Hi, we've got a new one for you: a bionic arm with a wooden hand, for demonstrations. An exhibit integrator will hang each arm on a stand at one customer's site, say a lab foyer or a science centre, always in a dry, heated room. They expect to take five a year. Visitors should see how an arm works: at the elbow and in the turn of the forearm, one muscle pulls and its partner pulls back, all in plain view. The hand is adult size. Staff set the wrist and fingers themselves, and the pose has to stay put while the arm moves.

It must hold 0.5 kg in the palm at any elbow angle, bend from straight by at least 110 degrees, and do that full bend within 2.5 seconds. The forearm turns from thumb up to palm up, and at least 40 degrees the other way so it can tip something out. Hanging straight, it has 800 mm from the mounting face to the fingertip. One person lifts it onto the stand overhead, so keep it under 3 kg. The stand gives you four M5 screws on an 80 mm circle and a 24 V, 6 A supply; the controller sits on the bench.

People stand close to it. If the power fails or someone hits stop, a loaded arm may sink slowly but mustn't drop. Count on about 5,000 lifts a year and one service visit. I'd like to stay near 4,000 euros an arm for parts and shop time, at that volume. How you make it and where you buy is up to you.

The designer's answer:

**What the elbow has to hold**

The worst case is a level forearm with 0.5 kg in the palm. The palm is about 0.39 m from the elbow, so the payload alone asks 0.5 × 9.81 × 0.39 = 1.9 N m. With the forearm, its motors, the hand and the idle muscle's pull, I estimate 5 N m. Gravity does most of the straightening, so that muscle can be much weaker. In rotation, 0.5 kg held 100 mm off the forearm's axis asks 0.5 N m.

**A muscle that runs on 24 V**

A gear motor on the elbow's axis would be simplest, but shows no muscles. Air muscles shorten by about a quarter. Even on a 23 mm lever, 125 degrees takes 50 mm of stroke, so each would be 200 mm long, more than the 170 mm between elbow and top plate, and the stand has no air supply.

So each muscle is a gear motor that winds a cord onto a thin pin. A fixed winch would load that pin from one side: 105 N in the middle of a 26 mm span gives 105 × 26 / 4 = 683 N mm, or 445 MPa in a 2.5 mm pin. Instead the cord's middle passes through an eye at the pin's far end, and both halves wind on as a double helix. Their pulls oppose each other and leave mainly torque. The motor must then float, but only half as far as the cord's end moves.

**Elbow: 15 to 1 from a cord**

The 1.5 mm cord lies 2 mm from the pin's axis, and the flexor's lever is 60 mm. The ratio is 60 / (2 × 2) = 15. A 0.53 N m motor with 80 % left after friction gives 0.53 × 15 × 0.8 = 6.36 N m, which I rate at 6.3, against the 5 needed. At 235 rpm the elbow turns at 94 degrees a second. The extensor pulls on a 23 mm lever, and I estimate 1.8 N m from it.

At the current limit the flexor's cord pulls up to 145 N, and its pin carries 16 × 580 / (π × 2.5³) = 190 MPa of shear. Annealed stainless would yield, so the winding shafts are 420 with filleted ends, and their hardening still has to go into the parts list. The polyethylene cord breaks at 2.3 kN.

Over the full bend the flexor's motor rises 65 mm and the extensor's 25 mm. Hung from the top plate, the extensor would sink toward its sector as the arm bends. Its cord is therefore anchored below the motor and led over two idlers in the top plate, down the back and round a third, so both motors rise.

**An open cage**

The muscles must be seen, so the upper arm is eight 6 mm stainless tubes under a 10 mm aluminium plate. Four guide the motors, the front pair through PTFE-lined bushes and the rear pair through plastic hooks; four carry the elbow's outer bearings. The 8 mm axle runs in four ball bearings. Each cord pulls 28 mm off the middle, between bearings at 18.5 and 47.5 mm, so no sector overhangs. Four bearings in line are hard to make, so the strut frames hang on the axle first and are then shimmed to the plate.

**Forearm and rotation**

Putting the rotation motors in the cage would take 0.15 kg off the forearm, worth only 0.15 × 9.81 × 0.13 = 0.2 N m, but their cords would cross the elbow and move with it. They ride on the forearm instead, on two 6 mm side rods, with forks on an 8 mm spine to keep them level. A 2 mm pin, 1.2 mm cord and 31 mm drum give 16.1 / 3.2 = 5 to 1, so a 0.25 N m motor yields 0.25 × 5 × 0.8 = 1 N m.

Turning the dead forearm by hand frees up to 16.1 × 2.36 = 38 mm of one cord. Each cord ends in a sprung plunger with 38 mm of stroke, housed in a barrel on the drum. The two barrels also serve as the hand's dowels.

**A hand that keeps its pose**

All 14 finger and thumb segments are beech, turned and then slotted. A screw squeezes each slotted ball onto a glued-in tongue. The wrist is a beech ball drawn onto its seat by a 174 N spring. I estimate 1.8 N m of friction there, above the rotation drive's 1.4 N m peak.

**What 4,000 euros and five a year allow**

A 5,000 euro mould spread over one year's arms would add 1,000 euros to each. The ten curved plastic pieces are therefore printed, with seats that can be reamed or bored afterwards. Plates and blocks, save the two stainless pivot plates, are milled 6061 with cutter-sized inside corners, the cage is cut and bent from one size of tube, and small round pieces are turned. Both joints use brushed gear motors in matching pairs.

The motor noses and tail guides are ABS. Holding the payload, I estimate the flexor's mounting ring at 37 K over the room, and our print resin softens at 55 °C. The cooler prints are resin. Bearings, motors, bushes, hose fittings and fasteners are bought.

**Leads across a moving elbow**

Two 15 mm stretch hoses carry the forearm's leads over the elbow. They draw out by up to 18 % as the arm straightens, which costs the extensor 0.3 N m. Every lead ends at one interface board in the top plate.

**Stopping without a brake**

A relay on that board shorts the flexor's motor whenever its coil is dead. The loaded forearm then drives the motor as a generator and sinks, by estimate, at 10 degrees a second onto a rubber pad. That relay alone would leave the forearm's rotation unbraked, and a load held off its axis could turn it to its stop. A second relay beside it, with two poles, must therefore short both rotation motors at the same moment; it isn't in the model yet.

**Assembly and service**

Base, lever and axle go together first, then guide rods, sectors, elbow muscles, strut frames and top plate. The forearm and wrist follow, then hoses, leads and cords. The hand comes last and is held by one M4 set screw. A needle carries each new cord through its shaft's eye, where a set screw locks it, so cords can be changed on site.

**Check against the brief**

- Mounting and supply: met. Four M5 on 80 mm; the four current limits add up to 3.3 A of the 6 A.
- Length: met, about 700 mm hanging straight.
- Mass: to be weighed. The budget is 2.3 kg and a piece-by-piece estimate 2.6 kg, both under 3 kg.
- Elbow travel: met, 125 degrees.
- Payload: 6.3 N m against an estimated 5 N m with the forearm level; to be tested.
- Full bend in 2.5 s: 125 / 94 + 0.4 for starting and stopping = 1.7 s without load; to be tested with 0.5 kg.
- Rotation: met, 90 degrees to palm up and 45 the other way.
- Opposed muscles in view: met, two pairs in open frames.
- Adult-size hand: met, 189 mm from the heel of the palm to the middle fingertip.
- Hand holds its pose: to be tested. The wrist rests on an assumed friction of 0.25.
- No drop on a stop: missed, and still to be tested. A parted flexor cord or motor lead would still let the arm fall, and the pads aren't sized for that. An oil damper on the elbow's axle, free as the arm bends, must slow that fall, and also that of a dead arm which staff let go. Its size has to be worked out so that the extensor can still straighten the arm, and it takes some of the 0.4 kg left under 3 kg. The second relay, once fitted, will slow the forearm's rotation but not hold it, so a load held off its axis may still turn it to its stop; how fast the loaded hand then turns has to be tested.
- People close by: open. At its 8.6 N m peak the elbow can squeeze a finger 50 mm from the axle with 8.6 / 0.05 = 172 N, and the model has no guard. I still have to ask the integrator for a barrier or clear screen that keeps hands out.
- One service visit a year: to be tested. I plan new cords every 20,000 strokes; 5,000 lifts and lowers make 10,000.
- Cost: not costed; parts and shop time must be priced for five a year before release. Printing, stock tube and brushed motors serve it.

Two more points stay open. The flexor's cord has no take-up, so staff who lift the dead arm must also lower it by hand; the damper has to be sized for an arm let go with its cord slack. At full bend the hoses curl tighter than three diameters, which may shorten their life. They're rated to bend at one, but not for a number of bends, so a year's 10,000 strokes must be run on them first.

I haven't yet built the elbow damper or the second relay into the model that follows. They hold up release: no arm goes to the exhibit without them.

design.py (build123d, millimetres) builds the pieces and their assembly, and ends with product, the parts list, where each made piece names the folder of its shop programs. Its other words: bodies: what moves as one, the first standing still; joins: how the copies of a body hold; joints: a tree, each at 0 in the pose drawn; stops: copies that meet at the end of a range; couples: gears, screws, belts and cables; springs: their two ends; cables: drawn only; order: each copy with the way it comes from, and how far; show: about six seconds of the product at work; stands: false if it is held, hung or bolted down; mounted: what a wall, door or bench holds; yearly: how many are made in a year; spec: the ratings, loads, sizes and flows of such a product; drives: what moves each axis; tools: tool points with their payload. Part 1 of 4:

FILE: design.py
"""Bionic arm with a wooden hand: four cord muscles bend the elbow and turn the forearm."""
from functools import cache
from math import asin, cos, degrees, pi, radians, sin, sqrt, tan
from typing import NamedTuple

from build123d import *


# ---------------------------------------------------------------- axes
ELBOW_HEIGHT = 239.1  # above the lowest fingertip
DROOP = 24  # forearm below level
ELBOW_TRAVEL = 125
ELBOW_RANGE = [DROOP - 90, DROOP - 90 + ELBOW_TRAVEL]
ROTATION = [-45, 90]  # from where the two forearm motors come closest, to the palm facing up
BOSS = (213, 4)  # wrist boss, along and above the side rods
WRIST_TILT = 5
SIDES = NEAR, FAR = (-1, 1)

# ---------------------------------------------------------------- shared sizes
PITCH = {2: 0.4, 2.5: 0.45, 3: 0.5, 4: 0.7, 5: 0.8, 6: 1, 8: 1.25, 16: 1.5}
CLEAR = {2: 2.4, 2.5: 2.9, 3: 3.4, 4: 4.5}
NUT = {3: (5.5, 2.4), 4: (7, 3.2), 5: (8, 2.5), 6: (10, 3)}  # across flats, height
LEAD = 0.3  # lead-in chamfer
PRINT_FIT, WOOD_FIT, GLUE_FIT = 0.2, 0.2, 0.1
SLIP, PRESS = 0.02, 0.01  # a shaft under its bearing's bore; a seat under its bearing or pin
POCKET_R = 3.2  # milled inside corners
ROD_D, ROD_TAP, ROD_BEND = 6, {4: 10, 6: 12}, 12
ROD_WALL = 1.5  # the cage's rods and the bow are tube, bright-annealed for their bends and ground to h7
AXLE_D, PIN_D = 8, 3
JOINT_BEARING = (AXLE_D, 16, 5, 18, 1.1)  # F688ZZ: bore, outside, width, flange, flange width
PIVOT_BEARING = (6, 10, 3)  # MR106
BOSS_BEARING = (5, 16, 5)  # 625
BUSH_SEAT = 8  # H7, for an ISO 3547 bush
BUSH = (ROD_D + 0.04, BUSH_SEAT + 0.03, 10)  # its bore as fitted
RING_FACE, END_PLAY = 10.2, 0.2  # what faces the inner ring of a joint bearing; gap there at the elbow
WASHER = {3: (3.2, 7, 0.5), 4: (4.3, 9, 0.8)}  # ISO 7089
MAGNET_D, MAGNET_T = 4, 2
EASE, RUBBER_GRIP = 0.5, 0.3  # chamfer where a cord leaves a hole; interference of a rubber sleeve
IDLER_R, IDLER_D, IDLER_W = 6, 14, 5.7  # cord radius, flange, width
SHOULDER_D, SHOULDER_L = 4, 6
KEEPER_T, KEEPER_W, KEEPER_GAP, KEEPER_HOLE = 0.5, 6, 0.5, 3.1  # its finger stands less than half a cord off the idler's rim
TENSIONER_AF, TENSIONER_HEAD, TENSIONER_L, TENSIONER_BORE, TENSIONER_GAP = 7, 2.5, 12, 2.2, 4.5
TENSIONER_D, TENSIONER_RELIEF = 5, (1.9, 1.5)
HOSE_D, HOSE_BORE, FITTING_L, FITTING_THREAD = 15, 12.4, 18, 5
BOARD_T = 1.6


class Muscle(NamedTuple):
    """Sizes along a muscle's axis, from the gearhead's face"""
    cord: float
    pin: float
    stub_d: float
    stub_l: float
    pilot_d: float
    pilot_l: float
    hub_d: float
    hub: tuple
    screw: float
    screw_at: float
    head_at: float
    tip: float
    bearing: tuple

    @property
    def coil_r(self):
        return (self.pin + self.cord) / 2

    @property
    def head(self):
        return self.head_at, self.head_at + HEAD_L

    @property
    def eye_at(self):
        return self.head_at + EYE_AT

    @property
    def journal(self):
        return self.tip - self.bearing[2]


# The cord's eye is in a head at the pin's far end. The coil grows from there toward the hub, and so toward the cord's anchors, which draw each turn onto bare pin.
# Two dead turns always stay on the pin, so that at a friction of 0.1 only 28 % of the tension reaches the eye.
# A set screw locks the cord's middle in the eye: a muscle that hangs on one half of its cord keeps its height.
BIG = Muscle(1.5, 2.5, 6, 9, 19, 2, 12, (2.5, 12), 3, 5.8, 38, 45.3, (2, 5, 2.3))
SMALL = Muscle(1.2, 2, 4, 7.5, 10, 1.5, 9, (2, 9.6), 2.5, 4.8, 22.4, 29.8, (2, 6, 2.5))
HEAD_D, HEAD_L, HEAD_ROUND = 6, 4.5, 0.8
EYE_D, EYE_AT, EYE_ROUND = 1.7, 2.6, 0.8  # both mouths are rounded all round, and polished last
CORD_SCREW, CORD_TAP, CORD_PINCH = (2, 3), 3.4, 0.6  # flat point; depth of its thread; it squeezes the cord to this part of its diameter
PIN_FILLET = 0.5  # at the current limits the pins bear 200 MPa of shear, 250 in the fillet
ELBOW_TURNS = {NEAR: 4.75, FAR: 3}
FOREARM_TURNS = {NEAR: 2.75, FAR: 3.25}  # over the range 2.1 to 4 and 2 to 3.9
SEAT_FILLET = 0.6  # at the floor of a winding shaft's bore
FLAT = 0.5  # depth of the flats under set screws

# ---------------------------------------------------------------- upper arm: x to the rear, z up from the elbow
TOP, TOP_T = 180, 10
UNDER = TOP - TOP_T
TOP_FRONT, TOP_REAR, TOP_HALF, TOP_NOSE_R, TOP_CORNER_R = -71, 37, 57, 48, 19
WAIST_R, WAIST_DEPTH = 34, 3
WINDOW_W, WINDOW_H, WINDOW_R, WINDOW_DEPTH, SCREW_SEAT = 12, 4.5, 1.4, 5, 4
MOUNT_X, MOUNT_PCD, MOUNT_TURN = -7, 80, 30  # four M5 for the stand's pillars, between which the plugs are reached
BOARD_AT, BOARD_SIZE, BOARD_SCREWS, BOARD_OPENINGS = (-2, -3.5), (44, 48), (36, 41), [(42, 34), (28, 44)]  # openings: under the pins of sockets and relay
CORD_WAY, LEAD_WAY = (4, 2.5), (9, 4)  # grooves in the top face: width, depth
LEAD_BUSH, LEAD_SLOT = (6.4, 7.5), 4  # bore and hole of a slit bush; the leads are laid in through the slot with their plugs on
FITTING_X = (-60, -36)
FLEXOR_X, KNOT_ROOM = -56, (7, 3)  # the flexor's tensioner, over the end of the full coil, and the room for its knot
TOP_OPENINGS = [((-21, 6), (-50, -31.5)), ((-49, -24.5), (-41, -28)), ((23, 33), (-39, -17)), ((-20, 10), (33, 50))]
CUP_D, CUP_H, CUP_FLOOR = 11, 3.5, 1
ROD_TOP = UNDER - CUP_FLOOR
# The strut frames are hung on the axle first. Each strut is then shimmed level with the four guide rods, in steps of 0.05, and its cup floats 0.25 mm until
# the screw is tight: the pivot bearings stand within 0.025 mm of the base's, which leaves under 25 N on them.
STRUT_SHIM = (4, 8, 0.5)  # DIN 988, a pack of 0.1 to 0.9
STRUT_TOP = ROD_TOP - STRUT_SHIM[2]
STRUT_X, STRUT_Y, STRUT_FOOT, STRUT_KNEES = (-29, 17), 50, 3.2, (39, 152)
PIVOT_W, PIVOT_T, PIVOT_H, PIVOT_BEVEL, CAP_SCREW_Z = 13, 8, 26, 0.8, 16
STRUT_PIN, STRUT_PIN_SEAT = (3, 14), 5  # a pin locates each strut by its bore, and is the lap of the braze
PIVOT_OUT = STRUT_Y + PIVOT_T / 2
AXLE_HALF = PIVOT_OUT + 0.6
GUIDE_X, GUIDE_Y, LEG_SLOPE, LEG_END = -58, 16, 14, 13
REAR_X, REAR_Y = 30, 9
LUG_IN, LUG_OUT, LUG_R, LUG_ARM, LUG_ARM_HALF = 11, 21, 12, 26, 7
BRIDGE_IN, BRIDGE_REAR, BRIDGE_TOP = 9, 24, 20
PAD_SIZE, PAD_T, PAD_AT = (9, 18), 2, 15
BRACKET_X, BRACKET_T, BRACKET_HALF, BRACKET_SCREW = (12, 35), 7, 16, (17, 9)
BRACKET_LEG_W, BRACKET_LEG_T, BRACKET_TAB = 12, 10.5, (13, 10)
IDLER_SLEEVE = (3, 8, 9)  # tapped M3: the lowest idler's screw clamps steel only, and the resin round it bears 6 MPa, 11 at the peak
BRACKET_SLEEVE = (4.2, 6, BRACKET_T)  # takes each screw's force past the resin
REAR_FOOT = BRIDGE_TOP + BRACKET_T + WASHER[4][2]
MOTOR_X, MOTOR_Y, MOTOR_Z = -38, 28, 74
GEAR_D, GEAR_L, CAN_D, CAN_L, TAIL_STUB = 34, 20, 29, 42, (3, 14)
GEAR_PCD, TAIL_PITCH = 26, 19  # motor face: four M3; rear face: two M2.5
RING_L, RING_BORE, RING_SEAT, RING_PILOT = 13, 17, 6, 2.3
RING_GRIP = 0.03  # the nose's slit skirt springs over the ring by so much, at 4 MPa
RING_PIN, RING_PIN_Z, RING_PIN_ANGLES = (3, 8), 10, (90, 180, 270)  # three dowels hold the ring without play, at 3 MPa; driven in flush with it, they free the nose
TAIL_T, TAIL_EYE_D, TAIL_EYE_H = 3, 11, 12
NOSE_REAR, NOSE_R, NOSE_FULL, NOSE_MID, NOSE_TIP = 7, 19, 15, (14.5, 32), (4.5, 46)
NOSE_LIP, NOSE_SLOT, NOSE_BOSS = (11, 15, 20.5, 20.5), (6.6, 14.2, 42.8), (11.5, 28)
NOSE_BORE = 10  # a turn that rides on the coil, 8.5 across, still runs free
FLUTE_D, FLUTE_AT, SIGHT_D, SIGHT_AT = 4, (18.4, 2, 14), 2.6, (14, 2, 15.5)
SLIT_W, SLIT_L, SLIT_Y = 1, 16, -3.5
FLEXOR_R, EXTENSOR_R = 60, 23  # lever of each cord about the elbow
IDLER_SEAT = MOTOR_Y - SHOULDER_L / 2 - KEEPER_T
TOP_IDLER_Z = UNDER + 3
CAGE_IDLERS = [(-51, TOP_IDLER_Z), (34, TOP_IDLER_Z), (36, 5)]
KEEPER_ANGLES = (205, -25, 30)  # down from the rear, within each cord's wrap
ANCHOR_X, ANCHOR_Z, ANCHOR_T, ANCHOR_W, ANCHOR_EYE = -65, 29, 7, 8, 10  # it stops the extensor 1.8 mm under its lowest working place

# ---------------------------------------------------------------- forearm: x toward the hand, y up, z across
SECTOR_T, SECTOR_HUB = 12, 24
SECTOR_NUT, SECTOR_DROP = 1.5, {NEAR: 0, FAR: 11}  # the far loop passes 6 mm under a motor that rises less
CAN_ROOM = 2.5  # a cove in the near hub clears the flexor's can when the arm is straight
SECTOR_RIM = [(0, 66), (56.5, 30), (51, -33)]
SECTOR_HEEL = (36, -20.5)
SECTOR_WINDOW = [(8, 57.5), (31, 44.5), (47, 14.5), (8, 24.5)]
SECTOR_SCREWS = [(u, w) for u in (6, -10) for w in (-10, 10)]
KEY_AT, KEY_D, KEY_H = 45, 10, 1.8  # a boss on each sector drives its root block
RIM_FLARE = 20  # the groove's flanks lead a slack cord back in
# The flexor's groove runs on round the sector's beak: at full bend 95 degrees of wrap are left there, at 12 MPa under the peak tension.
FLEXOR_END, BEAK_R, BEAK_WRAP = -20, 8, 110  # where the rim's arc ends; radius and angle of the turn
CORD_PIN, CORD_PIN_AT, CORD_PIN_ROOM = (3, 10), 17, 3.6  # the cord ends in an eye spliced round this pin, in line with its pull
# A dead extensor winds nothing in while the forearm sinks. Its knot sits in a sprung plunger in the far sector, which draws in the first 30 mm of cord
# and holds the muscle's 2.8 N up; hanging on its locked cord, the muscle takes the last 20 mm and stays above its working height. In work, 10 N keeps the plunger seated.
TAKE_UP_ANGLE, TAKE_UP_FLOOR, TAKE_UP_BORE, TAKE_UP_STROKE, TAKE_UP_WAY = -58, 5, 8.5, 30, 2.2  # along a tangent to the hub
TAKE_UP_D, TAKE_UP_WIRE, TAKE_UP_L, TAKE_UP_FREE, TAKE_UP_COILS = 8, 0.6, 14, 59, 15  # 9.8 N seated, 3.3 N run out
PLUNGER_D, PLUNGER_HEAD, PLUNGER_STEM, PLUNGER_KNOT = 8.1, 5, 6.2, (5.5, 3.5)
TAKE_UP_PIN, TAKE_UP_PIN_AT = (2, SECTOR_T), 2.8  # off the middle, so that the knot passes
BLOCK_IN = MOTOR_Y + SECTOR_T / 2
BLOCK_T, BLOCK_REAR, BLOCK_FRONT, BLOCK_HALF = 8, -15, 57, 14.5
BLOCK_WAIST, BLOCK_WAIST_HALF, RIDGE_H, RIDGE_HALF = (12, 41), 9, 3, 4
BLOCK_SOCKET, BLOCK_SET, BLOCK_CORD = 36, 30, 10.5
SIDE_ROD_Y, SIDE_ROD_THREAD, SIDE_ROD_PITCH = 40, 11.5, 0.75  # M6 fine on the full rod: 105 MPa in its core at the elbow's peak torque
LEVER_HALF, SPUR_L, LEVER_PIN = 9.5, 19.5, 135
LEVER_HUB = BRIDGE_IN - PAD_T
LEVER_OUTLINE = [(10, 12), (17, 11.9), (30, 7), (50, 11.8), (63.5, 13), (69.7, -11), (55, -17.6), (34, -7), (0, -7)]
SPINE_D, SPINE_WALL, SPINE_MOUTH, BOW_MOUTH, LEVER_SOCKET, FRAME_BEND = 8, 1.5, (65.4, 5.5, -4), (68, -4.5, 4.5), 12, 30
CARRIAGE_U = {NEAR: 112, FAR: 150}
CARRIAGE_DROP, CARRIAGE_IN, CARRIAGE_W, CARRIAGE_T, CARRIAGE_TOP = 11.5, 22, 26, 30, 10
CARRIAGE_WAY, CARRIAGE_BORE, MOUTH_R = (12, 10.5, 27.1), 9.4, 0.8  # the cord's way: height, from, to
CARRIAGE_SLOT = 3  # opens the lowest screw's counterbore into the cord's way
STAR_W, STAR_DEPTH = 2.2, 1.2  # slots from the bearing to the three screws
FORK_T, FORK_GAP, FORK_FINGER = 4, 10.4, 2.5
SMALL_D, SMALL_GEAR_L, SMALL_CAN_L, SMALL_PCD, SMALL_SEAT = 22, 22, 26, 17, 5
MOTOR_SOCKET = (0, SMALL_D / 2 + 0.8, 6 - SMALL_CAN_L)

# ---------------------------------------------------------------- wrist: x to the palm side, y to the thumb, z from the plate's back
PLATE_W, PLATE_LOW, PLATE_HIGH, PLATE_R, PLATE_T = 88, -45, 47, 34, 10
PLATE_HUB_D, PLATE_WEB, PLATE_RIM = 22, 6, 4
SPACER = (AXLE_D + 0.1, RING_FACE, 10)  # between the inner rings, faced to the hub as measured: nut and hand clamp steel, and not the balls
PLATE_HUB_TOP = SPACER[2] + 2 * (JOINT_BEARING[2] - JOINT_BEARING[4])
RIM_WINDOWS, RIM_WINDOW = [(30.5, 38), (33.5, -33)], (5, 3.5)
BOSS_Y, BOSS_Z, BOSS_R, BOSS_BACK, BOSS_IN, BOSS_OUT = 6, -2.5, 12.5, 14, 35.5, 49
BAR_Y, BAR_T, BAR_END, BAR_SCREW, BAR_SEAT = (-7.5, 4.5), 14, 29.5, (19, -1), 10
FOOT_W, FOOT_T, FOOT_END, FOOT_SCREW = 34, 4, -41, (7, -36)
SENSOR_SIZE, SENSOR_LOW, SENSOR_PITCH, SENSOR_GAP = (24, 18), -6, 18, 2.5  # gap: board to magnet
FLANGE_ROOM, SENSOR_SLOT, SENSOR_SOCKET = (20, 1.5), 13, 10
SHEAVE_R, SHEAVE_D, SHEAVE_W, SHEAVE_X, SHEAVE_NECK = 6, 14, 5, 32.5, 7
SHEAVE_LIP_GAP, SHEAVE_LIP_T = 0.4, 3  # a lip over each sheave shuts the cord in
SHEAVE_LIP = BOSS_Y + SHEAVE_D / 2 + SHEAVE_LIP_GAP
CORD_Y = 13.5  # between the tops of sheave and drum
POST_W, POST_L, POST_TOP, WRIST_IDLER_Z = 8, 9, 22.5, 17.5
POST_TURN = 50  # each idler sends its cord under the drum, so that the motors part as the palm turns up
DRUM_D, DRUM_FINS, DRUM_FLANGE, DRUM_HUB, DRUM_FACE = 31, 41, 47, 4.5, 8.5  # hub and face: behind and before the middle of the grooves
DRUM_GROOVE, DRUM_LANE, DRUM_REAR_FIN = 1.8, 1.3, 1.5  # each cord has a groove of its own, 5 mm deep, so far off the middle
SKIRT_D, SKIRT_BORE, SKIRT_L, DRUM_RELIEF = 36, 23.5, 6, 0.5
# Each rotation cord ends in a sprung plunger, in a barrel on the drum. Turned by hand, the dead forearm frees up to 37.9 mm of one cord; the plunger draws it all in.
# In work, 6 N on the idle cord keeps its plunger seated.
# The barrels are the stump's dowels too: they drive it, and as they stand 120 degrees apart it goes on one way only.
BARREL_ANGLES, BARREL_HOLE, BARREL_WAY, BARREL_MOUTH, BARREL_FLOOR, BARREL_STROKE = {NEAR: 180, FAR: 60}, 11, 3, 2.5, 3, 38  # mouth: the radius that the cord turns over
BARREL_D = BARREL_HOLE - WOOD_FIT
BARREL_L = BARREL_FLOOR + TAKE_UP_L + PLUNGER_HEAD + BARREL_STROKE - 1  # the floor of the stump's hole, 1 mm on, stops the plunger
BARREL_WIRE, BARREL_FREE, BARREL_COILS = 0.5, 68, 17  # 4.8 N seated, 1.4 N run out
DRUM_SCREW_ANGLE = sum(BARREL_ANGLES.values()) / 2
DRUM_PIN, DRUM_PIN_Z, DRUM_PIN_ANGLE = (4, 16), -7, -90 - sum(ROTATION) / 2  # meets the stops
DRUM_Z = PLATE_HUB_TOP + JOINT_BEARING[4]
DRUM_R = (DRUM_D + SMALL.cord) / 2
SPINDLE_HEAD, SPINDLE_L = (10.4, 2.5), 45
SPINDLE_Z = -JOINT_BEARING[4]
SENSOR_SEAT = SPINDLE_Z - SPINDLE_HEAD[1] - SENSOR_GAP
STOP_R, STOP_PIN, STOP_SLEEVE = 26, (4, 20), (8, 14)
STOP_LEAD = degrees(asin((DRUM_PIN[0] + STOP_SLEEVE[0]) / 2 / STOP_R))
SPINE_AT, SPINE_GAP, SPINE_LEG = (7, 16), 14, 19
BOW_AT, BOW_LEG = (0, 41), 46
HOOD_AT, HOOD_W, HOOD_R, HOOD_L, HOOD_FLOOR, HOOD_EXIT = (14.5, 33), 22, 6, 25, 4, (9.5, 11)  # exit: diameter and height of the way out for the leads and their plugs

# ---------------------------------------------------------------- hand
STUMP_Z = DRUM_Z + DRUM_HUB + DRUM_FACE
STUMP_L, STUMP_BASE, STUMP_END = 70, 59.5, 50
STUMP_BORE = (16, 45)  # diameter, depth
PEG_D, PEG_L = STUMP_BORE[0] - WOOD_FIT, STUMP_BORE[1] - 1
PEG_THREAD, PEG_BORE, PEG_HEX = 13, 10, (13, 5)  # the spindle's long nut is the stump's pilot, and hollow for the wrist's spring
# One set screw holds the hand. It lies on the stump's back, just past the cuff; its cone bears on a flank in the nut and draws the stump onto the drum.
HAND_SCREW, HAND_SCREW_Z, HAND_SCREW_ANGLE, HAND_SCREW_TIP = (4, 20), 35, 230, 6.8  # tip: its distance from the axis
PEG_GROOVE_R, PEG_GROOVE_W = 6.5, 4
STUMP_INSERT, INSERT_PILOT = (4, 8, 10), (6.5, 12)  # thread, outside, length; diameter, depth
BALL_R, BALL_Z, BALL_BACK, BALL_FRONT, SEAT_FLOOR = 24, 110, 16, 8, 21
BALL_KNOB_INSERT_D = 16  # ball diameter
BALL_KNOB_INSERT_H = 15  # height over the flat
BALL_KNOB_INSERT_M = 4  # thread diameter
BALL_KNOB_INSERT_DEPTH = 6.0  # usable thread depth, at least; many are sold 1.5 to 6 mm deeper
BALL_KNOB_INSERT_BUSH = 6  # insert diameter
KNOB_D = BALL_KNOB_INSERT_D  # DIN 319: the knob lies at the wrist ball's centre, and the spring pulls on it
BALL_THROAT, BALL_MOUTH = (11, 7), 18  # room for the wrist screw as the hand tilts
TENON_D, TENON_L = 24, 16
SPRING_D, SPRING_WIRE, SPRING_L, SPRING_FREE, SPRING_COILS = 9, 1.6, 22, 31.5, 9  # 174 N: at a friction of 0.25 the wrist holds 1.8 N m, over the drive's peak
PALM_TILT, WRIST_BEND = 8, 10
CUFF_T, CUFF_FOLDS = 1.2, 7
CUFF_ROWS = [  # z; outer radius at the thumb side, the palm side and the little finger's side; depth and twist of the folds
    (10.5, 47, 44, 46, 0, 0), (17, 45.5, 43, 45.5, 0.4, 0), (24, 41.5, 41, 44, 1.2, 6), (31, 36.5, 37.5, 41, 2, 14),
    (38, 34, 34.5, 37.5, 1.8, 22), (45, 32.5, 32.5, 36, 1.3, 26), (52, 30.8, 30.8, 33, 0.7, 28)]
CUFF_GRIP = (58, 62)
PALM_ROWS = {  # distance from the heel: outline from the little finger's edge over the palm and the ball of the thumb, round the back
    0: [(0, -23), (9, -21), (16, -16), (21, -9), (23, 0), (21, 9), (16, 16), (9, 21), (0, 23), (-12, 20), (-21, 10), (-23, -3), (-18, -14), (-10, -21)],
    12: [(0, -35), (10, -31), (18, -22), (22, -10), (24, 2), (24, 12), (20, 22), (12, 29), (1, 31), (-12, 26), (-20, 13), (-22, -4), (-18, -21), (-10, -31)],
    28: [(0, -43), (10, -39), (17, -27), (18, -10), (22, 5), (27, 17), (25, 29), (16, 38), (3, 38), (-11, 31), (-18, 16), (-20, -5), (-17, -27), (-10, -39)],
    46: [(0, -47), (9, -43), (14, -30), (13, -8), (17, 11), (28, 22), (30, 35), (20, 44), (5, 42), (-10, 34), (-16, 18), (-18, -5), (-15, -30), (-9, -43)],
    66: [(0, -48), (8, -45), (11, -31), (10, -5), (13, 18), (28, 26), (31, 39), (21, 46), (6, 41), (-9, 35), (-14, 20), (-15, -5), (-13, -32), (-9, -44)],
    82: [(0, -48), (7, -45), (10, -32), (10, -5), (10, 16), (16, 27), (17, 36), (12, 41), (2, 39), (-8, 35), (-13, 21), (-14, -5), (-12, -33), (-8, -45)],
    97: [(0, -48), (7, -45), (9, -32), (10, -5), (10, 15), (10, 25), (9, 32), (5, 36), (-1, 38), (-8, 35), (-12, 22), (-13, -5), (-11, -33), (-8, -45)]}
KNUCKLE = max(PALM_ROWS)
THUMB_SEAT, THUMB_STEP, THUMB_CHANNEL = (21.5, 34.5, 66), 11, 40
JOINT_GAP, BALL_UNDER, BEVEL, FINGER_RANGE = 0.3, 1.2, 20, 90
TONGUE_D, TONGUE_T, TONGUE_BLADE, TONGUE_L = 8, 3, 9, 16
SLOT_END, SCREW_TOP, SCREW_PILOT, SCREW_RELIEF = 4.5, 5.8, (1.5, 16.3), 5
NAIL_L, NAIL_SLOPE = 14, 40


class Phalanx(NamedTuple):
    length: float
    r: float
    next_r: float = 0  # radius of the segment that it carries; 0 on a tip

    @property
    def end_r(self):
        return self.r - 0.6


PHALANGES = {
    "Finger root": Phalanx(28, 9.5, 8.7), "Finger middle": Phalanx(26, 8.7, 8.4), "Long finger middle": Phalanx(33, 8.7, 8.4),
    "Finger tip": Phalanx(31, 8.4), "Little finger root": Phalanx(24, 8.6, 7.8), "Little finger middle": Phalanx(23, 7.8, 7.5),
    "Little finger tip": Phalanx(24, 7.5), "Thumb root": Phalanx(31, 9.6, 9.2), "Thumb tip": Phalanx(39, 9.2)}
KNUCKLE_STEP, KNUCKLE_FACE = KNUCKLE - 10, 20
DIMPLE_R, DIMPLES = 8, [(-16, 15.5), (-16.5, -6.5), (-15, -27.5)]  # between the knuckles, on the edge of the hand's back
DIGITS = {  # first hinge on the palm, splay toward the thumb, roll, segments with their bends; the fingers lean together when open and part as they close
    "index": ((0, 27, KNUCKLE), -4, 0, [("Finger root", 0), ("Finger middle", 10), ("Finger tip", 14)]),
    "middle": ((0, 4, KNUCKLE), 0, 0, [("Finger root", 0), ("Long finger middle", 3), ("Finger tip", 6)]),
    "ring": ((0, -17, KNUCKLE), 2, 0, [("Finger root", 0), ("Finger middle", 6), ("Finger tip", 8)]),
    "little": ((0, -38, KNUCKLE), 6, 0, [("Little finger root", 0), ("Little finger middle", 8), ("Little finger tip", 10)]),
    "thumb": (THUMB_SEAT, 6, -75, [("Thumb root", 0), ("Thumb tip", 18)])}


# ---------------------------------------------------------------- frames
def at(origin, z, x=None):
    return Plane(origin=origin, z_dir=z, x_dir=x).location


def point(frame, *p):
    return (frame * Pos(*p)).position


def way(frame, *v):
    return point(frame, *v) - frame.position


def polar(r, angle):
    return r * cos(radians(angle)), r * sin(radians(angle))


X, Y, Z = Vector(1, 0, 0), Vector(0, 1, 0), Vector(0, 0, 1)
UP = (Align.CENTER, Align.CENTER, Align.MIN)
DOWN = (Align.CENTER, Align.CENTER, Align.MAX)
CAGE = Pos(0, 0, ELBOW_HEIGHT)
FORE = CAGE * at((0, 0, 0), Y, -X) * Rot(0, 0, -DROOP)
WRIST_ON_FORE = Pos(*BOSS) * Rot(0, 0, -WRIST_TILT) * at((0, 0, 0), X, -Z) * Pos(0, -BOSS_Y, -BOSS_Z)
WRIST = FORE * WRIST_ON_FORE
BALL = WRIST * Pos(0, 0, BALL_Z) * Rot(-PALM_TILT, 0, 0)
PALM = BALL * Pos(0, 0, BALL_FRONT)
ELBOW_MUSCLES = [CAGE * at((MOTOR_X, s * MOTOR_Y, MOTOR_Z), -X, -Y) for s in SIDES]
FORE_MUSCLES = [FORE * at((CARRIAGE_U[s], -CARRIAGE_DROP, s * CARRIAGE_IN), s * Z, s * X) for s in SIDES]
LEG = Vector(-cos(radians(LEG_SLOPE)), 0, sin(radians(LEG_SLOPE)))
LEG_UP = Y.cross(LEG)
ROD_WAY = Vector(0, *polar(1, 90 - WRIST_TILT))  # the side rods, seen from the wrist
ROD_MOUTHS = [point(WRIST_ON_FORE.inverse(), BOSS[0] - BOSS_BACK, 0, s * SIDE_ROD_Y) for s in SIDES]
SIDE_ROD_START = BLOCK_FRONT - BLOCK_SOCKET + 1
SIDE_ROD_L = BOSS[0] - BOSS_BACK + 7 - SIDE_ROD_START
BEAK = Location(polar(FLEXOR_R - BIG.cord / 2 - BEAK_R, FLEXOR_END), FLEXOR_END - BEAK_WRAP)  # in the near sector: the cord leaves the turn on x, toward -y
CORD_END = point(BEAK, BEAK_R + BIG.cord / 2, -CORD_PIN_AT, 0)
TAKE_UP = at(polar(EXTENSOR_R, TAKE_UP_ANGLE), polar(1, TAKE_UP_ANGLE + 90), polar(1, TAKE_UP_ANGLE)) * Pos(0, 0, TAKE_UP_FLOOR)  # the plunger's seat in the far sector
TAKE_UP_STOP = point(TAKE_UP, -TAKE_UP_PIN_AT, 0, TAKE_UP_L + PLUNGER_HEAD + TAKE_UP_STROKE + TAKE_UP_PIN[0] / 2)
WRIST_IDLERS = {s: Vector(-s * SHEAVE_X, CORD_Y, WRIST_IDLER_Z - s * DRUM_LANE) for s in SIDES}  # where each cord meets its idler
BARREL_SEATS = {s: Vector(*polar(DRUM_R, BARREL_ANGLES[s]), DRUM_GROOVE / 2 - s * DRUM_LANE) for s in SIDES}  # in the drum, on the front flank of each groove
POSTS = [at(WRIST_IDLERS[s] + lead * IDLER_R, -s * Z.cross(lead), Z - lead) * Pos(0, 0, -SHOULDER_L / 2 - KEEPER_T)
         for s in SIDES for lead in [Vector(*polar(s, -s * POST_TURN))]]  # the seats of the wrist's idlers

# centre lines of the bent rods
STRUT_PATHS = [[Vector(x, 0, STRUT_TOP), Vector(x, 0, STRUT_KNEES[1]), Vector(s * STRUT_FOOT, 0, STRUT_KNEES[0]), Vector(s * STRUT_FOOT, 0, PIVOT_H)]
               for s, x in zip(SIDES, STRUT_X)]
GUIDE_PATH = [Vector(GUIDE_X, 0, ROD_TOP), LEG * (GUIDE_X / LEG.X), LEG * LEG_END]
SPINE_KNEE, BOW_KNEE = point(WRIST_ON_FORE, *SPINE_AT, -SPINE_GAP - SPINE_LEG), point(WRIST_ON_FORE, *BOW_AT, -BOW_LEG)
SPINE_WAY, BOW_WAY = (SPINE_KNEE - SPINE_MOUTH).normalized(), (BOW_KNEE - BOW_MOUTH).normalized()
SPINE_PATH = [point(WRIST_ON_FORE, *SPINE_AT, -SPINE_GAP), SPINE_KNEE, Vector(SPINE_MOUTH) - SPINE_WAY * (LEVER_SOCKET - 0.5)]
BOW_PATH = [point(WRIST_ON_FORE, *BOW_AT, 0), BOW_KNEE, Vector(BOW_MOUTH) - BOW_WAY * (LEVER_SOCKET - 0.5)]


# ---------------------------------------------------------------- holes
class Bore(NamedTuple):
    """kind: drilled, flat (square floor), reamed, bored, tapped or sunk (90 degree countersink)."""
    kind: str
    at: tuple
    way: Vector
    d: float
    depth: float = 0
    through: bool = False
    into: bool = False  # it ends in another bore
    fine: float = 0  # pitch of a fine thread

    @property
    def pitch(self):
        return self.fine or PITCH[self.d]

    @property
    def core(self):
        return self.d - self.pitch if self.kind == "tapped" else round(self.d - 0.2, 1) if self.kind == "reamed" else self.d

    @property
    def core_depth(self):
        return self.depth + (0 if self.through else 2 * self.pitch if self.kind == "tapped" else 0.6 if self.kind == "reamed" else 0)

    @property
    def lead(self):
        return LEAD if self.kind in ("reamed", "bored") else 0


def drill(bores):
    for b in bores:
        with Locations(at(b.at, b.way)):
            if b.depth:
                Cylinder(b.d / 2, b.depth, align=UP, mode=Mode.SUBTRACT)
            if b.core_depth > b.depth:
                Cylinder(b.core / 2, b.core_depth, align=UP, mode=Mode.SUBTRACT)
            if b.lead:
                Cone(b.d / 2 + b.lead, b.d / 2, b.lead, align=UP, mode=Mode.SUBTRACT)
            if b.kind == "sunk":
                with Locations((0, 0, b.depth)):
                    Cone(b.d / 2, 0.5, b.d / 2 - 0.5, align=UP, mode=Mode.SUBTRACT)


STRUT_TOPS = [(x, s * STRUT_Y) for x in STRUT_X for s in SIDES]
ROD_TOPS = STRUT_TOPS + [(x, s * y) for x, y in ((GUIDE_X, GUIDE_Y), (REAR_X, REAR_Y)) for s in SIDES]
BOARD_HOLES = [(a * BOARD_SCREWS[0] / 2, b * BOARD_SCREWS[1] / 2) for a in SIDES for b in SIDES]
GEAR_SCREWS = [polar(GEAR_PCD / 2, 45 + 90 * k) for k in range(4)]
SMALL_SCREWS = [polar(SMALL_PCD / 2, 30 + 120 * k) for k in range(3)]
STOP_PINS = [polar(STOP_R, DRUM_PIN_ANGLE + end + s * STOP_LEAD) for s, end in zip(SIDES, ROTATION)]
BRACKET_HOLES = [(x, s * y) for x, y in (BRACKET_SCREW, (REAR_X, REAR_Y)) for s in SIDES]
TOP_PLATE_BORES = [
    *[Bore("drilled", (*p, TOP_T), -Z, CLEAR[4], TOP_T, True) for p in ROD_TOPS],
    *[Bore("flat", (*p, TOP_T), -Z, 8, TOP_T - SCREW_SEAT) for p in ROD_TOPS],
    *[Bore("tapped", Vector(MOUNT_X, 0, TOP_T) + polar(MOUNT_PCD / 2, MOUNT_TURN + 90 * k), -Z, 5, TOP_T, True) for k in range(4)],
    Bore("drilled", (REAR_X, 0, TOP_T), -Z, LEAD_BUSH[1], TOP_T, True),  # for the leads
    Bore("tapped", (FLEXOR_X, -MOTOR_Y, TOP_T), -Z, 5, TOP_T, True), Bore("flat", (FLEXOR_X, -MOTOR_Y, TOP_T), -Z, *KNOT_ROOM),
    *[Bore("tapped", (x, 0, TOP_T), -Z, 16, TOP_T, True) for x in FITTING_X],  # M16 x 1.5 hose fittings
    *[Bore("tapped", Vector(*BOARD_AT, SCREW_SEAT) + p, -Z, 2.5, SCREW_SEAT, True) for p in BOARD_HOLES],
    *[Bore("tapped", (x, IDLER_SEAT, z - UNDER), -Y, 3, 8.5) for x, z in CAGE_IDLERS[:2]]]
BASE_SET_SCREWS = [Bore("tapped", LEG * (LUG_ARM - 6) - LEG_UP * LUG_ARM_HALF + Y * s * GUIDE_Y, LEG_UP, 4, LUG_ARM_HALF - 0.5, True, True) for s in SIDES]
FLANGE_SEAT = LUG_OUT - JOINT_BEARING[4]
BASE_SEATS = [  # both bearings are pressed in from outside, until their flanges lie flush
    Bore("bored", (0, FLANGE_SEAT, 0), -Y, JOINT_BEARING[1] - PRESS, FLANGE_SEAT + LUG_OUT, True),
    *[Bore("flat", (0, s * LUG_OUT, 0), -s * Y, JOINT_BEARING[3] + 1, JOINT_BEARING[4]) for s in SIDES],
    Bore("sunk", (0, -FLANGE_SEAT, 0), Y, JOINT_BEARING[1] + 2 * LEAD)]
BASE_BORES = [
    *[Bore("reamed", LEG * LUG_ARM + Y * s * GUIDE_Y, -LEG, ROD_D, LUG_ARM - LEG_END + 0.5) for s in SIDES],
    *BASE_SET_SCREWS,
    *[Bore("tapped", (BRACKET_SCREW[0], s * BRACKET_SCREW[1], BRIDGE_TOP), -Z, 4, 7.3) for s in SIDES]]
RING_BORES = [*[Bore("drilled", (*p, RING_L), -Z, CLEAR[3], RING_L, True) for p in GEAR_SCREWS],
              *[Bore("flat", (*p, RING_L), -Z, 6, RING_L - RING_SEAT) for p in GEAR_SCREWS]]
RING_PIN_WAYS = [Vector(*polar(1, angle)) for angle in RING_PIN_ANGLES]
RING_PIN_BORES = [Bore("reamed", out * GEAR_D / 2 + Z * RING_PIN_Z, -out, RING_PIN[0] - 2 * PRESS, (GEAR_D - RING_BORE) / 2 + 0.5, True) for out in RING_PIN_WAYS]
NOSE_SEAT = Bore("bored", (0, 0, NOSE_REAR), Z, GEAR_D - RING_GRIP, RING_L - NOSE_REAR)
ANCHOR_CORD = (ANCHOR_X - GUIDE_X, MOTOR_Y - GUIDE_Y)
ANCHOR_BORES = [Bore("reamed", (0, 0, ANCHOR_T), -Z, ROD_D, ANCHOR_T, True), Bore("tapped", (*ANCHOR_CORD, ANCHOR_T), -Z, 5, ANCHOR_T, True),
                Bore("tapped", (ANCHOR_CORD[0] - ANCHOR_W / 2, 0, ANCHOR_T / 2), X, 4, ANCHOR_W / 2 - ANCHOR_CORD[0] - 0.5, True, True)]
BLOCK_BORES = [
    Bore("reamed", (0, 0, BLOCK_T), -Z, AXLE_D, BLOCK_T, True),
    *[Bore("drilled", (*p, BLOCK_T), -Z, CLEAR[3], BLOCK_T, True) for p in SECTOR_SCREWS],
    *[Bore("sunk", (*p, BLOCK_T), -Z, 6.72) for p in SECTOR_SCREWS],
    Bore("reamed", (BLOCK_FRONT, 0, SIDE_ROD_Y - BLOCK_IN), -X, ROD_D, BLOCK_SOCKET),
    *[Bore("tapped", (BLOCK_FRONT, s * BLOCK_CORD, BLOCK_T / 2), -X, 5, TENSIONER_L + 1.2) for s in SIDES],
    *[Bore("drilled", (BLOCK_FRONT, s * BLOCK_CORD, BLOCK_T / 2), -X, 5 - PITCH[5], BLOCK_FRONT - BLOCK_WAIST[1] + POCKET_R) for s in SIDES],  # a new cord is threaded from the waist
    Bore("flat", (KEY_AT, 0, 0), Z, KEY_D + PRINT_FIT, KEY_H + PRINT_FIT),
    *[Bore("tapped", (BLOCK_SET, s * BLOCK_WAIST_HALF, SIDE_ROD_Y - BLOCK_IN - 1), -s * Y, 4, BLOCK_WAIST_HALF, True, True) for s in SIDES],
    Bore("drilled", (0, BLOCK_HALF, BLOCK_T / 2), -Y, PIN_D, 2 * BLOCK_HALF, True)]
LEVER_PIN_WAY = Vector(*polar(1, LEVER_PIN))
AXLE_BORES = [*[Bore("drilled", (0, AXLE_D / 2, s * (BLOCK_IN + BLOCK_T / 2)), -Y, PIN_D, AXLE_D, True) for s in SIDES],
              Bore("drilled", LEVER_PIN_WAY * AXLE_D / 2, -LEVER_PIN_WAY, PIN_D, AXLE_D, True)]
AXLE_END_BORES = [Bore("tapped", (0, 0, -AXLE_HALF), Z, 3, 7), Bore("flat", (0, 0, AXLE_HALF), -Z, MAGNET_D + 0.1, MAGNET_T)]
LEVER_SET_SCREWS = [Bore("tapped", Vector(mouth) - along * 6 + out * (d / 2 + 4), -out, 4, d / 2 + 3.5, True, True) for mouth, along, out, d in (
    (SPINE_MOUTH, SPINE_WAY, Z.cross(SPINE_WAY).normalized(), SPINE_D), (BOW_MOUTH, BOW_WAY, BOW_WAY.cross(Z).normalized(), ROD_D))]
LEVER_BORES = [
    Bore("reamed", (0, 0, LEVER_HALF), -Z, AXLE_D, 2 * LEVER_HALF, True),
    Bore("reamed", SPINE_WAY + SPINE_MOUTH, -SPINE_WAY, SPINE_D, LEVER_SOCKET + 1),
    Bore("reamed", BOW_WAY + BOW_MOUTH, -BOW_WAY, ROD_D, LEVER_SOCKET + 1),
    *LEVER_SET_SCREWS,
    Bore("drilled", LEVER_PIN_WAY * (LEVER_HUB + 1), -LEVER_PIN_WAY, PIN_D, 3 * LEVER_HUB, True)]
END_BLOCK_BORES = [
    *[Bore("flat", (s * BOSS_OUT, BOSS_Y, BOSS_Z), -s * X, SHEAVE_D + 0.5, BOSS_OUT - BOSS_IN + SHEAVE_W) for s in SIDES],
    *[Bore("bored", (s * BOSS_OUT, BOSS_Y, BOSS_Z), -s * X, BOSS_BEARING[1] + SLIP, BOSS_BEARING[2]) for s in SIDES],
    *[Bore("tapped", mouth, ROD_WAY, ROD_D, 12, True, True, SIDE_ROD_PITCH) for mouth in ROD_MOUTHS],
    *[Bore("drilled", (s * BAR_SCREW[0], BAR_SCREW[1], 0), -Z, CLEAR[4], BAR_SEAT + 1, True) for s in SIDES],
    *[Bore("flat", (s * BAR_SCREW[0], BAR_SCREW[1], -BAR_T), Z, 8, BAR_T - BAR_SEAT) for s in SIDES],
    *[Bore("drilled", (s * FOOT_SCREW[0], FOOT_SCREW[1], 0), -Z, CLEAR[4], FOOT_T, True) for s in SIDES],
    *[Bore("tapped", (s * SENSOR_PITCH / 2, 0, SENSOR_SEAT), Z, 2, -SENSOR_SEAT - FLANGE_ROOM[1], True) for s in SIDES]]
PLATE_SCREWS = [BOW_AT, *[(-s * FOOT_SCREW[0], FOOT_SCREW[1]) for s in SIDES]]
WRIST_PLATE_BORES = [
    Bore("bored", (0, 0, PLATE_HUB_TOP), -Z, JOINT_BEARING[1] - PRESS, PLATE_HUB_TOP, True), Bore("sunk", (0, 0, 0), Z, JOINT_BEARING[1] + 2 * LEAD),
    *[Bore("tapped", (s * x, y, PLATE_WEB), -Z, 4, PLATE_WEB, True) for x, y in (BAR_SCREW, HOOD_AT) for s in SIDES],
    Bore("tapped", (*SPINE_AT, PLATE_WEB), -Z, 6, PLATE_WEB, True),
    Bore("flat", (*BOW_AT, PLATE_T), -Z, 8, PLATE_T - PLATE_WEB),
    *[Bore("drilled", (*p, PLATE_T), -Z, CLEAR[4], PLATE_T, True) for p in PLATE_SCREWS],
    *[Bore("reamed", (*p, PLATE_WEB), -Z, STOP_PIN[0] - 2 * PRESS, PLATE_WEB, True) for p in STOP_PINS],
    *[Bore("tapped", post.position, -way(post, Z), 3, POST_L, True) for post in POSTS]]
HOOD_BORES = [Bore("drilled", (0, 0, HOOD_L), -Z, CLEAR[4], HOOD_L, True), Bore("flat", (0, 0, HOOD_L), -Z, 16 - PITCH[16], HOOD_L - HOOD_FLOOR),
              Bore("tapped", (0, 0, HOOD_L), -Z, 16, 7.5), Bore("drilled", (0, -HOOD_W / 2, HOOD_EXIT[1]), Y, HOOD_EXIT[0], 7, True)]
TONGUE_BORES = [Bore("drilled", (0, TONGUE_T / 2, 0), -Y, 2.1, TONGUE_T, True)]


def pivot_seat(side):
    inner = (0, -side * PIVOT_T / 2, 0)
    return [Bore("drilled", inner, side * Y, PIVOT_BEARING[0] + 0.4, PIVOT_T, True), Bore("flat", inner, side * Y, 8.5, PIVOT_BEARING[2] + 0.5),
            Bore("bored", inner, side * Y, PIVOT_BEARING[1] - PRESS, PIVOT_BEARING[2])]


def pivot_bores(side):
    return [*[Bore("reamed", (s * STRUT_FOOT, 0, PIVOT_H), -Z, STRUT_PIN[0] - 2 * PRESS, STRUT_PIN_SEAT) for s in SIDES],
            *[Bore("tapped", (0, PIVOT_T / 2, CAP_SCREW_Z), -Y, 3, 5.5)] * (side == FAR)]


def strut_bores(path):
    return [Bore("drilled", path[-1] - path[0], Z, STRUT_PIN[0] + 0.1, STRUT_PIN[1] - STRUT_PIN_SEAT + 0.5)]


def shaft_bores(m):
    """The eye, the cord's set screw and the hub's."""
    return [Bore("drilled", (HEAD_D / 2, 0, m.eye_at), -X, EYE_D, HEAD_D, True),
            Bore("tapped", (0, HEAD_D / 2, m.eye_at), -Y, CORD_SCREW[0], CORD_TAP),
            Bore("tapped", (0, m.hub_d / 2, m.screw_at), -Y, m.screw, m.hub_d / 2 - 0.5, True, True)]


def phalanx_bores(p):
    """Pilot, clearance and countersink of the hinge screw."""
    return [Bore("drilled", (0, p.r, 0), -Y, 2.1, p.r), Bore("drilled", (0, p.r, 0), -Y, *SCREW_PILOT), Bore("sunk", (0, p.r, 0), -Y, 4, p.r - SCREW_TOP),
            *[Bore("drilled", (0, p.r, p.length), -Y, SCREW_RELIEF, 2 * p.r, True)] * bool(p.next_r)]  # lets a driver reach the next screw


# ---------------------------------------------------------------- turned outlines (radius, z)
def shaft_end(d, z, toward=1):
    return [(d / 2, z - toward * LEAD), (d / 2 - LEAD, z)][::toward]


def winding_tip(m):
    """From the head over the bearing's shoulder to the tip."""
    bore = m.bearing[0]
    return [(HEAD_D / 2, m.head[1]), (bore / 2 + 0.4, m.head[1]), (bore / 2 + 0.4, m.journal), ((bore - SLIP) / 2, m.journal), *shaft_end(bore - SLIP, m.tip)]


JOURNAL = PIVOT_OUT - PIVOT_T
SHAFT_D, JOURNAL_D, STUB_D = AXLE_D - SLIP, PIVOT_BEARING[0] - SLIP, BOSS_BEARING[0] - SLIP
AXLE_END = [*shaft_end(SHAFT_D, JOURNAL), (JOURNAL_D / 2, JOURNAL), *shaft_end(JOURNAL_D, AXLE_HALF)]
SHEAVE_END = BOSS_OUT - SHEAVE_X
SHEAVE_TIP = SHEAVE_END - 0.2  # short, so that the washer clamps the inner ring
SHEAVE_STUB = [(SHEAVE_NECK / 2, SHEAVE_W / 2), (SHEAVE_NECK / 2, SHEAVE_END - BOSS_BEARING[2]), (STUB_D / 2, SHEAVE_END - BOSS_BEARING[2]),
               *shaft_end(STUB_D, SHEAVE_TIP)]
SHEAVE_BORES = [Bore("tapped", (0, 0, SHEAVE_TIP), -Z, 3, 7)]
GROOVE_W = 3  # round-bottomed cord groove of idlers and sheaves
IDLER_ROOT, SHEAVE_ROOT = IDLER_R - BIG.cord / 2, SHEAVE_R - SMALL.cord / 2
SEAT_CENTRE = BALL_Z - STUMP_Z
TENON = [((TENON_D - GLUE_FIT) / 2, BALL_FRONT), *shaft_end(TENON_D - GLUE_FIT, BALL_FRONT + TENON_L)]


def turn(outline, bore=0, mode=Mode.ADD):
    """Revolves an outline about z, closed along the bore."""
    with BuildSketch(Plane.XZ) as half:
        Polygon((bore / 2, outline[0][1]), *outline, (bore / 2, outline[-1][1]), align=None)
    revolve(half.sketch, Axis.Z, mode=mode)


def cord_groove(root):
    with BuildSketch(Plane.XZ) as groove:
        SlotCenterPoint((root + 5, 0), (root + GROOVE_W / 2, 0), GROOVE_W)
    revolve(groove.sketch, Axis.Z, mode=Mode.SUBTRACT)


def hexagon(across, height, place=Location(), mode=Mode.ADD):
    with BuildSketch(Plane(place)) as flats:
        RegularPolygon(across / 2, 6, major_radius=False)
    extrude(flats.sketch, amount=height, mode=mode)


def block(x, y, z, mode=Mode.ADD):
    """A box between two values on each axis."""
    with Locations((sum(x) / 2, sum(y) / 2, sum(z) / 2)):
        Box(abs(x[1] - x[0]), abs(y[1] - y[0]), abs(z[1] - z[0]), mode=mode)


def corners(sketch, *points):
    return [sketch.vertices().sort_by_distance((*p, 0))[0] for p in points]


def bent_rod(path, radius, d=ROD_D, wall=ROD_WALL, tap=4, bores=()):
    """A tube along a centre line, tapped at its start, which is the origin."""
    points = [p - path[0] for p in path]
    with BuildPart() as rod:
        with BuildLine() as centre:
            FilletPolyline(*points, radius=radius)
        with BuildSketch(Plane(origin=(0, 0, 0), z_dir=points[1])):
            Circle(d / 2)
            Circle(d / 2 - wall, mode=Mode.SUBTRACT)
        sweep(path=centre.wire())
        drill([Bore("tapped", (0, 0, 0), points[1], tap, ROD_TAP[tap], True), *bores])
    return rod.part

# ---------------------------------------------------------------- upper arm
@cache
def make_top_plate():
    front_notch, rear_notch = CAGE_IDLERS[0][0] + IDLER_D / 2 + 4, CAGE_IDLERS[1][0] - IDLER_D / 2 - 3.5
    with BuildPart() as plate:
        with BuildSketch() as outline:
            with Locations((TOP_FRONT, 0)):
                Rectangle(TOP_REAR - TOP_FRONT, 2 * TOP_HALF, align=(Align.MIN, Align.CENTER))
            fillet(outline.vertices().group_by(Axis.X)[0], TOP_NOSE_R)
            fillet(outline.vertices().group_by(Axis.X)[-1], TOP_CORNER_R)
            with Locations(*[(sum(STRUT_X) / 2, s * (TOP_HALF + WAIST_R - WAIST_DEPTH)) for s in SIDES]):
                Circle(WAIST_R, mode=Mode.SUBTRACT)
            with Locations((front_notch - 25, IDLER_SEAT + 25), (rear_notch + 25, IDLER_SEAT + 25)):  # room for the idlers
                RectangleRounded(50, 50, POCKET_R, mode=Mode.SUBTRACT)
            for x, y in TOP_OPENINGS:
                with Locations((x[0], y[0])):
                    RectangleRounded(x[1] - x[0], y[1] - y[0], 4.5, align=Align.MIN, mode=Mode.SUBTRACT)
        extrude(amount=TOP_T)
        with BuildSketch(Plane.XY.offset(SCREW_SEAT)):  # bay of the interface board
            with Locations(BOARD_AT):
                RectangleRounded(BOARD_SIZE[0] + 1, BOARD_SIZE[1] + 1, POCKET_R)
        extrude(amount=TOP_T, mode=Mode.SUBTRACT)
        with BuildSketch():
            with Locations(BOARD_AT):
                for opening in BOARD_OPENINGS:
                    RectangleRounded(*opening, POCKET_R)
        extrude(amount=TOP_T, mode=Mode.SUBTRACT)
        for x, y, (width, depth) in (((TOP_FRONT, TOP_REAR), MOTOR_Y, CORD_WAY), ((FITTING_X[0], BOARD_AT[0]), 0, LEAD_WAY)):
            block(x, (y - width / 2, y + width / 2), (TOP_T - depth, TOP_T), Mode.SUBTRACT)
        block((REAR_X, TOP_REAR), (-LEAD_SLOT / 2, LEAD_SLOT / 2), (0, TOP_T), Mode.SUBTRACT)
        for s in SIDES:  # windows onto the strut screws
            with BuildSketch(Plane.XZ.offset(s * TOP_HALF)):
                with Locations(*[(x, SCREW_SEAT + WINDOW_H / 2) for x in STRUT_X]):
                    RectangleRounded(WINDOW_W, WINDOW_H, WINDOW_R)
            extrude(amount=-s * WINDOW_DEPTH, mode=Mode.SUBTRACT)
        drill(TOP_PLATE_BORES)
    return plate.part


CUP_OUTLINE = [(CUP_D / 2, 0), (CUP_D / 2, CUP_H - 1), (CUP_D / 2 - 1, CUP_H)]
CUP_BORES = [Bore("drilled", (0, 0, CUP_H), -Z, CLEAR[4], CUP_H, True), Bore("flat", (0, 0, CUP_H), -Z, ROD_D + 0.1, CUP_H - CUP_FLOOR)]


@cache
def make_rod_cup():
    with BuildPart() as cup:
        turn(CUP_OUTLINE)
        drill(CUP_BORES)
    return cup.part


@cache
def make_front_strut():
    return bent_rod(STRUT_PATHS[0], ROD_BEND, bores=strut_bores(STRUT_PATHS[0]))


@cache
def make_rear_strut():
    return bent_rod(STRUT_PATHS[1], ROD_BEND, bores=strut_bores(STRUT_PATHS[1]))


@cache
def make_front_guide_rod():
    return bent_rod(GUIDE_PATH, ROD_BEND)


REAR_ROD_L = ROD_TOP - REAR_FOOT
REAR_ROD_BORES = [Bore("tapped", (0, 0, 0), Z, 4, ROD_TAP[4]), Bore("tapped", (0, 0, REAR_ROD_L), -Z, 4, ROD_TAP[4])]


@cache
def make_rear_guide_rod():
    with BuildPart() as rod:
        turn([*shaft_end(ROD_D, 0, -1), *shaft_end(ROD_D, REAR_ROD_L)], ROD_D - 2 * ROD_WALL)
        drill(REAR_ROD_BORES)
    return rod.part


def pivot_plate(side):
    with BuildPart() as plate:
        with BuildSketch(Plane.XZ):
            Circle(PIVOT_W / 2)
            Rectangle(PIVOT_W, PIVOT_H, align=(Align.CENTER, Align.MIN))
        extrude(amount=PIVOT_T / 2, both=True)
        chamfer(plate.edges().group_by(Axis.Z)[-1].sort_by(Axis.Y)[::side][-1], PIVOT_BEVEL)
        drill(pivot_seat(side) + pivot_bores(side))
    return plate.part


@cache
def make_near_pivot_plate():
    return pivot_plate(NEAR)


@cache
def make_far_pivot_plate():
    return pivot_plate(FAR)


@cache
def make_elbow_base():
    with BuildPart() as base:
        with BuildSketch(Plane.XZ) as side:
            Circle(LUG_R)
            Rectangle(LUG_ARM, 2 * LUG_ARM_HALF, align=(Align.MIN, Align.CENTER), rotation=180 - LEG_SLOPE)
            Polygon(polar(LUG_R, -45), (BRIDGE_REAR, BRIDGE_REAR - LUG_R * sqrt(2)), (BRIDGE_REAR, BRIDGE_TOP),
                    (BRIDGE_TOP - LUG_R * sqrt(2), BRIDGE_TOP), polar(LUG_R, 135), align=None)
            fillet(corners(side, polar(LUG_R, 130), polar(LUG_R, 200)), 7.5)
        extrude(amount=LUG_OUT, both=True)
        block((-2 * LUG_ARM, BRIDGE_IN), (-LUG_IN, LUG_IN), (-LUG_ARM, LUG_ARM), Mode.SUBTRACT)  # fork for the root lever
        block((0, LUG_ARM), (-LUG_IN, LUG_IN), (-LUG_ARM, BRIDGE_IN), Mode.SUBTRACT)
        drill(BASE_SEATS + BASE_BORES)
    return base.part


@cache
def make_rear_bracket():
    idler_x, idler_z = CAGE_IDLERS[2]
    with BuildPart() as bracket:
        with BuildSketch():
            with Locations((sum(BRACKET_X) / 2, 0)):
                RectangleRounded(BRACKET_X[1] - BRACKET_X[0], 2 * BRACKET_HALF, 4)
            with Locations((BRACKET_X[1], BRACKET_HALF)):
                Rectangle(*BRACKET_TAB, align=(Align.MAX, Align.CENTER))
        extrude(amount=BRACKET_T)
        fillet(bracket.edges().group_by(Axis.Z)[-1], 1.5)
        with BuildSketch(Plane.XZ.offset(-IDLER_SEAT)):  # leg that carries the extensor's lowest idler
            with BuildLine():
                leg = Line((REAR_X + 1, BRACKET_T - 6.5), (idler_x, idler_z - BRIDGE_TOP))
            SlotArc(leg, BRACKET_LEG_W)
            with Locations(leg @ 1):
                Circle(IDLER_D / 2)
        extrude(amount=BRACKET_LEG_T)
        drill([*[Bore("bored", (*p, BRACKET_T), -Z, BRACKET_SLEEVE[1] + GLUE_FIT, BRACKET_T) for p in BRACKET_HOLES],
               Bore("bored", (idler_x, IDLER_SEAT, idler_z - BRIDGE_TOP), -Y, IDLER_SLEEVE[1] + GLUE_FIT, IDLER_SLEEVE[2])])
    return bracket.part


def make_bracket_sleeve():
    return make_ring(*BRACKET_SLEEVE)


def make_idler_sleeve():
    return make_ring(*IDLER_SLEEVE)


@cache
def make_elbow_axle():
    with BuildPart() as axle:
        turn([*[(r, -z) for r, z in AXLE_END[::-1]], *AXLE_END])
        drill(AXLE_END_BORES + AXLE_BORES)
    return axle.part


@cache
def make_cord_anchor():  # slid along its rod, it sets the extensor's height
    x, y = ANCHOR_CORD
    with BuildPart() as anchor:
        with BuildSketch() as outline:
            Circle(ANCHOR_EYE / 2)
            Rectangle(ANCHOR_W / 2 - x, ANCHOR_EYE, align=(Align.MAX, Align.CENTER))
            with Locations((x, y / 2)):
                SlotCenterToCenter(y, ANCHOR_W, rotation=90)
            fillet(corners(outline, (x + ANCHOR_W / 2, ANCHOR_EYE / 2), (x - ANCHOR_W / 2, -ANCHOR_EYE / 2)), 1.6)
        extrude(amount=ANCHOR_T)
        drill(ANCHOR_BORES)
    return anchor.part


TENSIONER_BORES = [Bore("drilled", (0, 0, -TENSIONER_L), Z, TENSIONER_BORE, TENSIONER_L + TENSIONER_HEAD, True),
                   Bore("sunk", (0, 0, -TENSIONER_L), Z, TENSIONER_BORE + EASE), Bore("sunk", (0, 0, TENSIONER_HEAD), -Z, TENSIONER_BORE + 3 * EASE)]


@cache
def make_cord_tensioner():  # a hollow screw with the cord's knot on its tip; it centres the flexor, and is a tight anchor for the other cords
    with BuildPart() as screw:
        hexagon(TENSIONER_AF, TENSIONER_HEAD)
        turn([*shaft_end(TENSIONER_D, -TENSIONER_L, -1), (TENSIONER_D / 2, -TENSIONER_RELIEF[1]), (TENSIONER_RELIEF[0], -TENSIONER_RELIEF[1]), (TENSIONER_RELIEF[0], 0)])
        drill(TENSIONER_BORES)
    return screw.part


IDLER_BORES = [Bore("reamed", (0, 0, IDLER_W / 2), -Z, SHOULDER_D + 0.1, IDLER_W, True)]


@cache
def make_idler():
    with BuildPart() as idler:
        Cylinder(IDLER_D / 2, IDLER_W)
        cord_groove(IDLER_ROOT)
        drill(IDLER_BORES)
    return idler.part


KEEPER_REACH = IDLER_D / 2 + KEEPER_GAP


@cache
def make_cord_keeper():  # clamped under a shoulder screw
    with BuildPart() as keeper:
        with BuildSketch(Plane.XZ) as side:
            out, top = KEEPER_REACH + KEEPER_T, KEEPER_T + SHOULDER_L
            Polygon((0, 0), (out, 0), (out, top), (KEEPER_REACH, top), (KEEPER_REACH, KEEPER_T), (0, KEEPER_T), align=None)
            fillet(corners(side, (KEEPER_REACH, KEEPER_T)), KEEPER_T)
            fillet(corners(side, (out, 0)), 2 * KEEPER_T)
        extrude(amount=KEEPER_W / 2, both=True)
        Cylinder(KEEPER_W / 2, KEEPER_T, align=UP)
        Cylinder(KEEPER_HOLE / 2, KEEPER_T, align=UP, mode=Mode.SUBTRACT)
    return keeper.part


CAP_FLOOR = AXLE_HALF - PIVOT_OUT + SENSOR_GAP + BOARD_T  # pivot plate to the back of the board
CAP_T = CAP_FLOOR + 5.3


@cache
def make_sensor_cap():  # on the far pivot plate
    with BuildPart() as cap:
        with BuildSketch(Plane.XY.offset(-3)):
            with Locations((-3, 3.5)):
                RectangleRounded(SENSOR_SIZE[1] + 5, SENSOR_SIZE[0] + 12, 3)
        extrude(amount=CAP_T + 3)
        fillet(cap.edges().group_by(Axis.Z)[-1], 1.5)
        block((-PIVOT_W / 2 - 0.1, PIVOT_W / 2 + 0.1), (-PIVOT_W / 2 - 1, PIVOT_H), (-3, 0), Mode.SUBTRACT)  # clocks it on the plate
        block((0.6 - SENSOR_LOW, -SENSOR_LOW - SENSOR_SIZE[1] - 0.5), (-SENSOR_SIZE[0] / 2 - 0.5, SENSOR_SIZE[0] / 2 + 0.5), (-3, CAP_FLOOR), Mode.SUBTRACT)
        block((-SENSOR_SIZE[1], 0), (-3.5, 3.5), (-3, CAP_FLOOR - BOARD_T), Mode.SUBTRACT)  # way for the plug
        drill([Bore("drilled", (0, CAP_SCREW_Z, 0), Z, CLEAR[3], CAP_T), Bore("flat", (0, CAP_SCREW_Z, CAP_T), -Z, 6, 4),
               *[Bore("drilled", (0, s * SENSOR_PITCH / 2, CAP_FLOOR), Z, 1.8, CAP_T) for s in SIDES]])
    return cap.part


@cache
def make_sensor_board():  # AS5048A angle sensor at the origin
    with BuildPart() as board:
        with BuildSketch():
            with Locations((0, SENSOR_LOW)):
                Rectangle(*SENSOR_SIZE, align=(Align.CENTER, Align.MIN))
            with GridLocations(SENSOR_PITCH, 0, 2, 1):
                Circle(CLEAR[2] / 2, mode=Mode.SUBTRACT)
        extrude(amount=BOARD_T)
    return board.part


BOARD_CORNER = 3
SOCKETS = {"harness": (0, 0), "flexor": (18, -8), "extensor": (18, 8), "near muscle": (-17, -8), "far muscle": (-17, 8),
           "elbow sensor": (6, 14), "rotation sensor": (-6, 14)}  # on the interface board
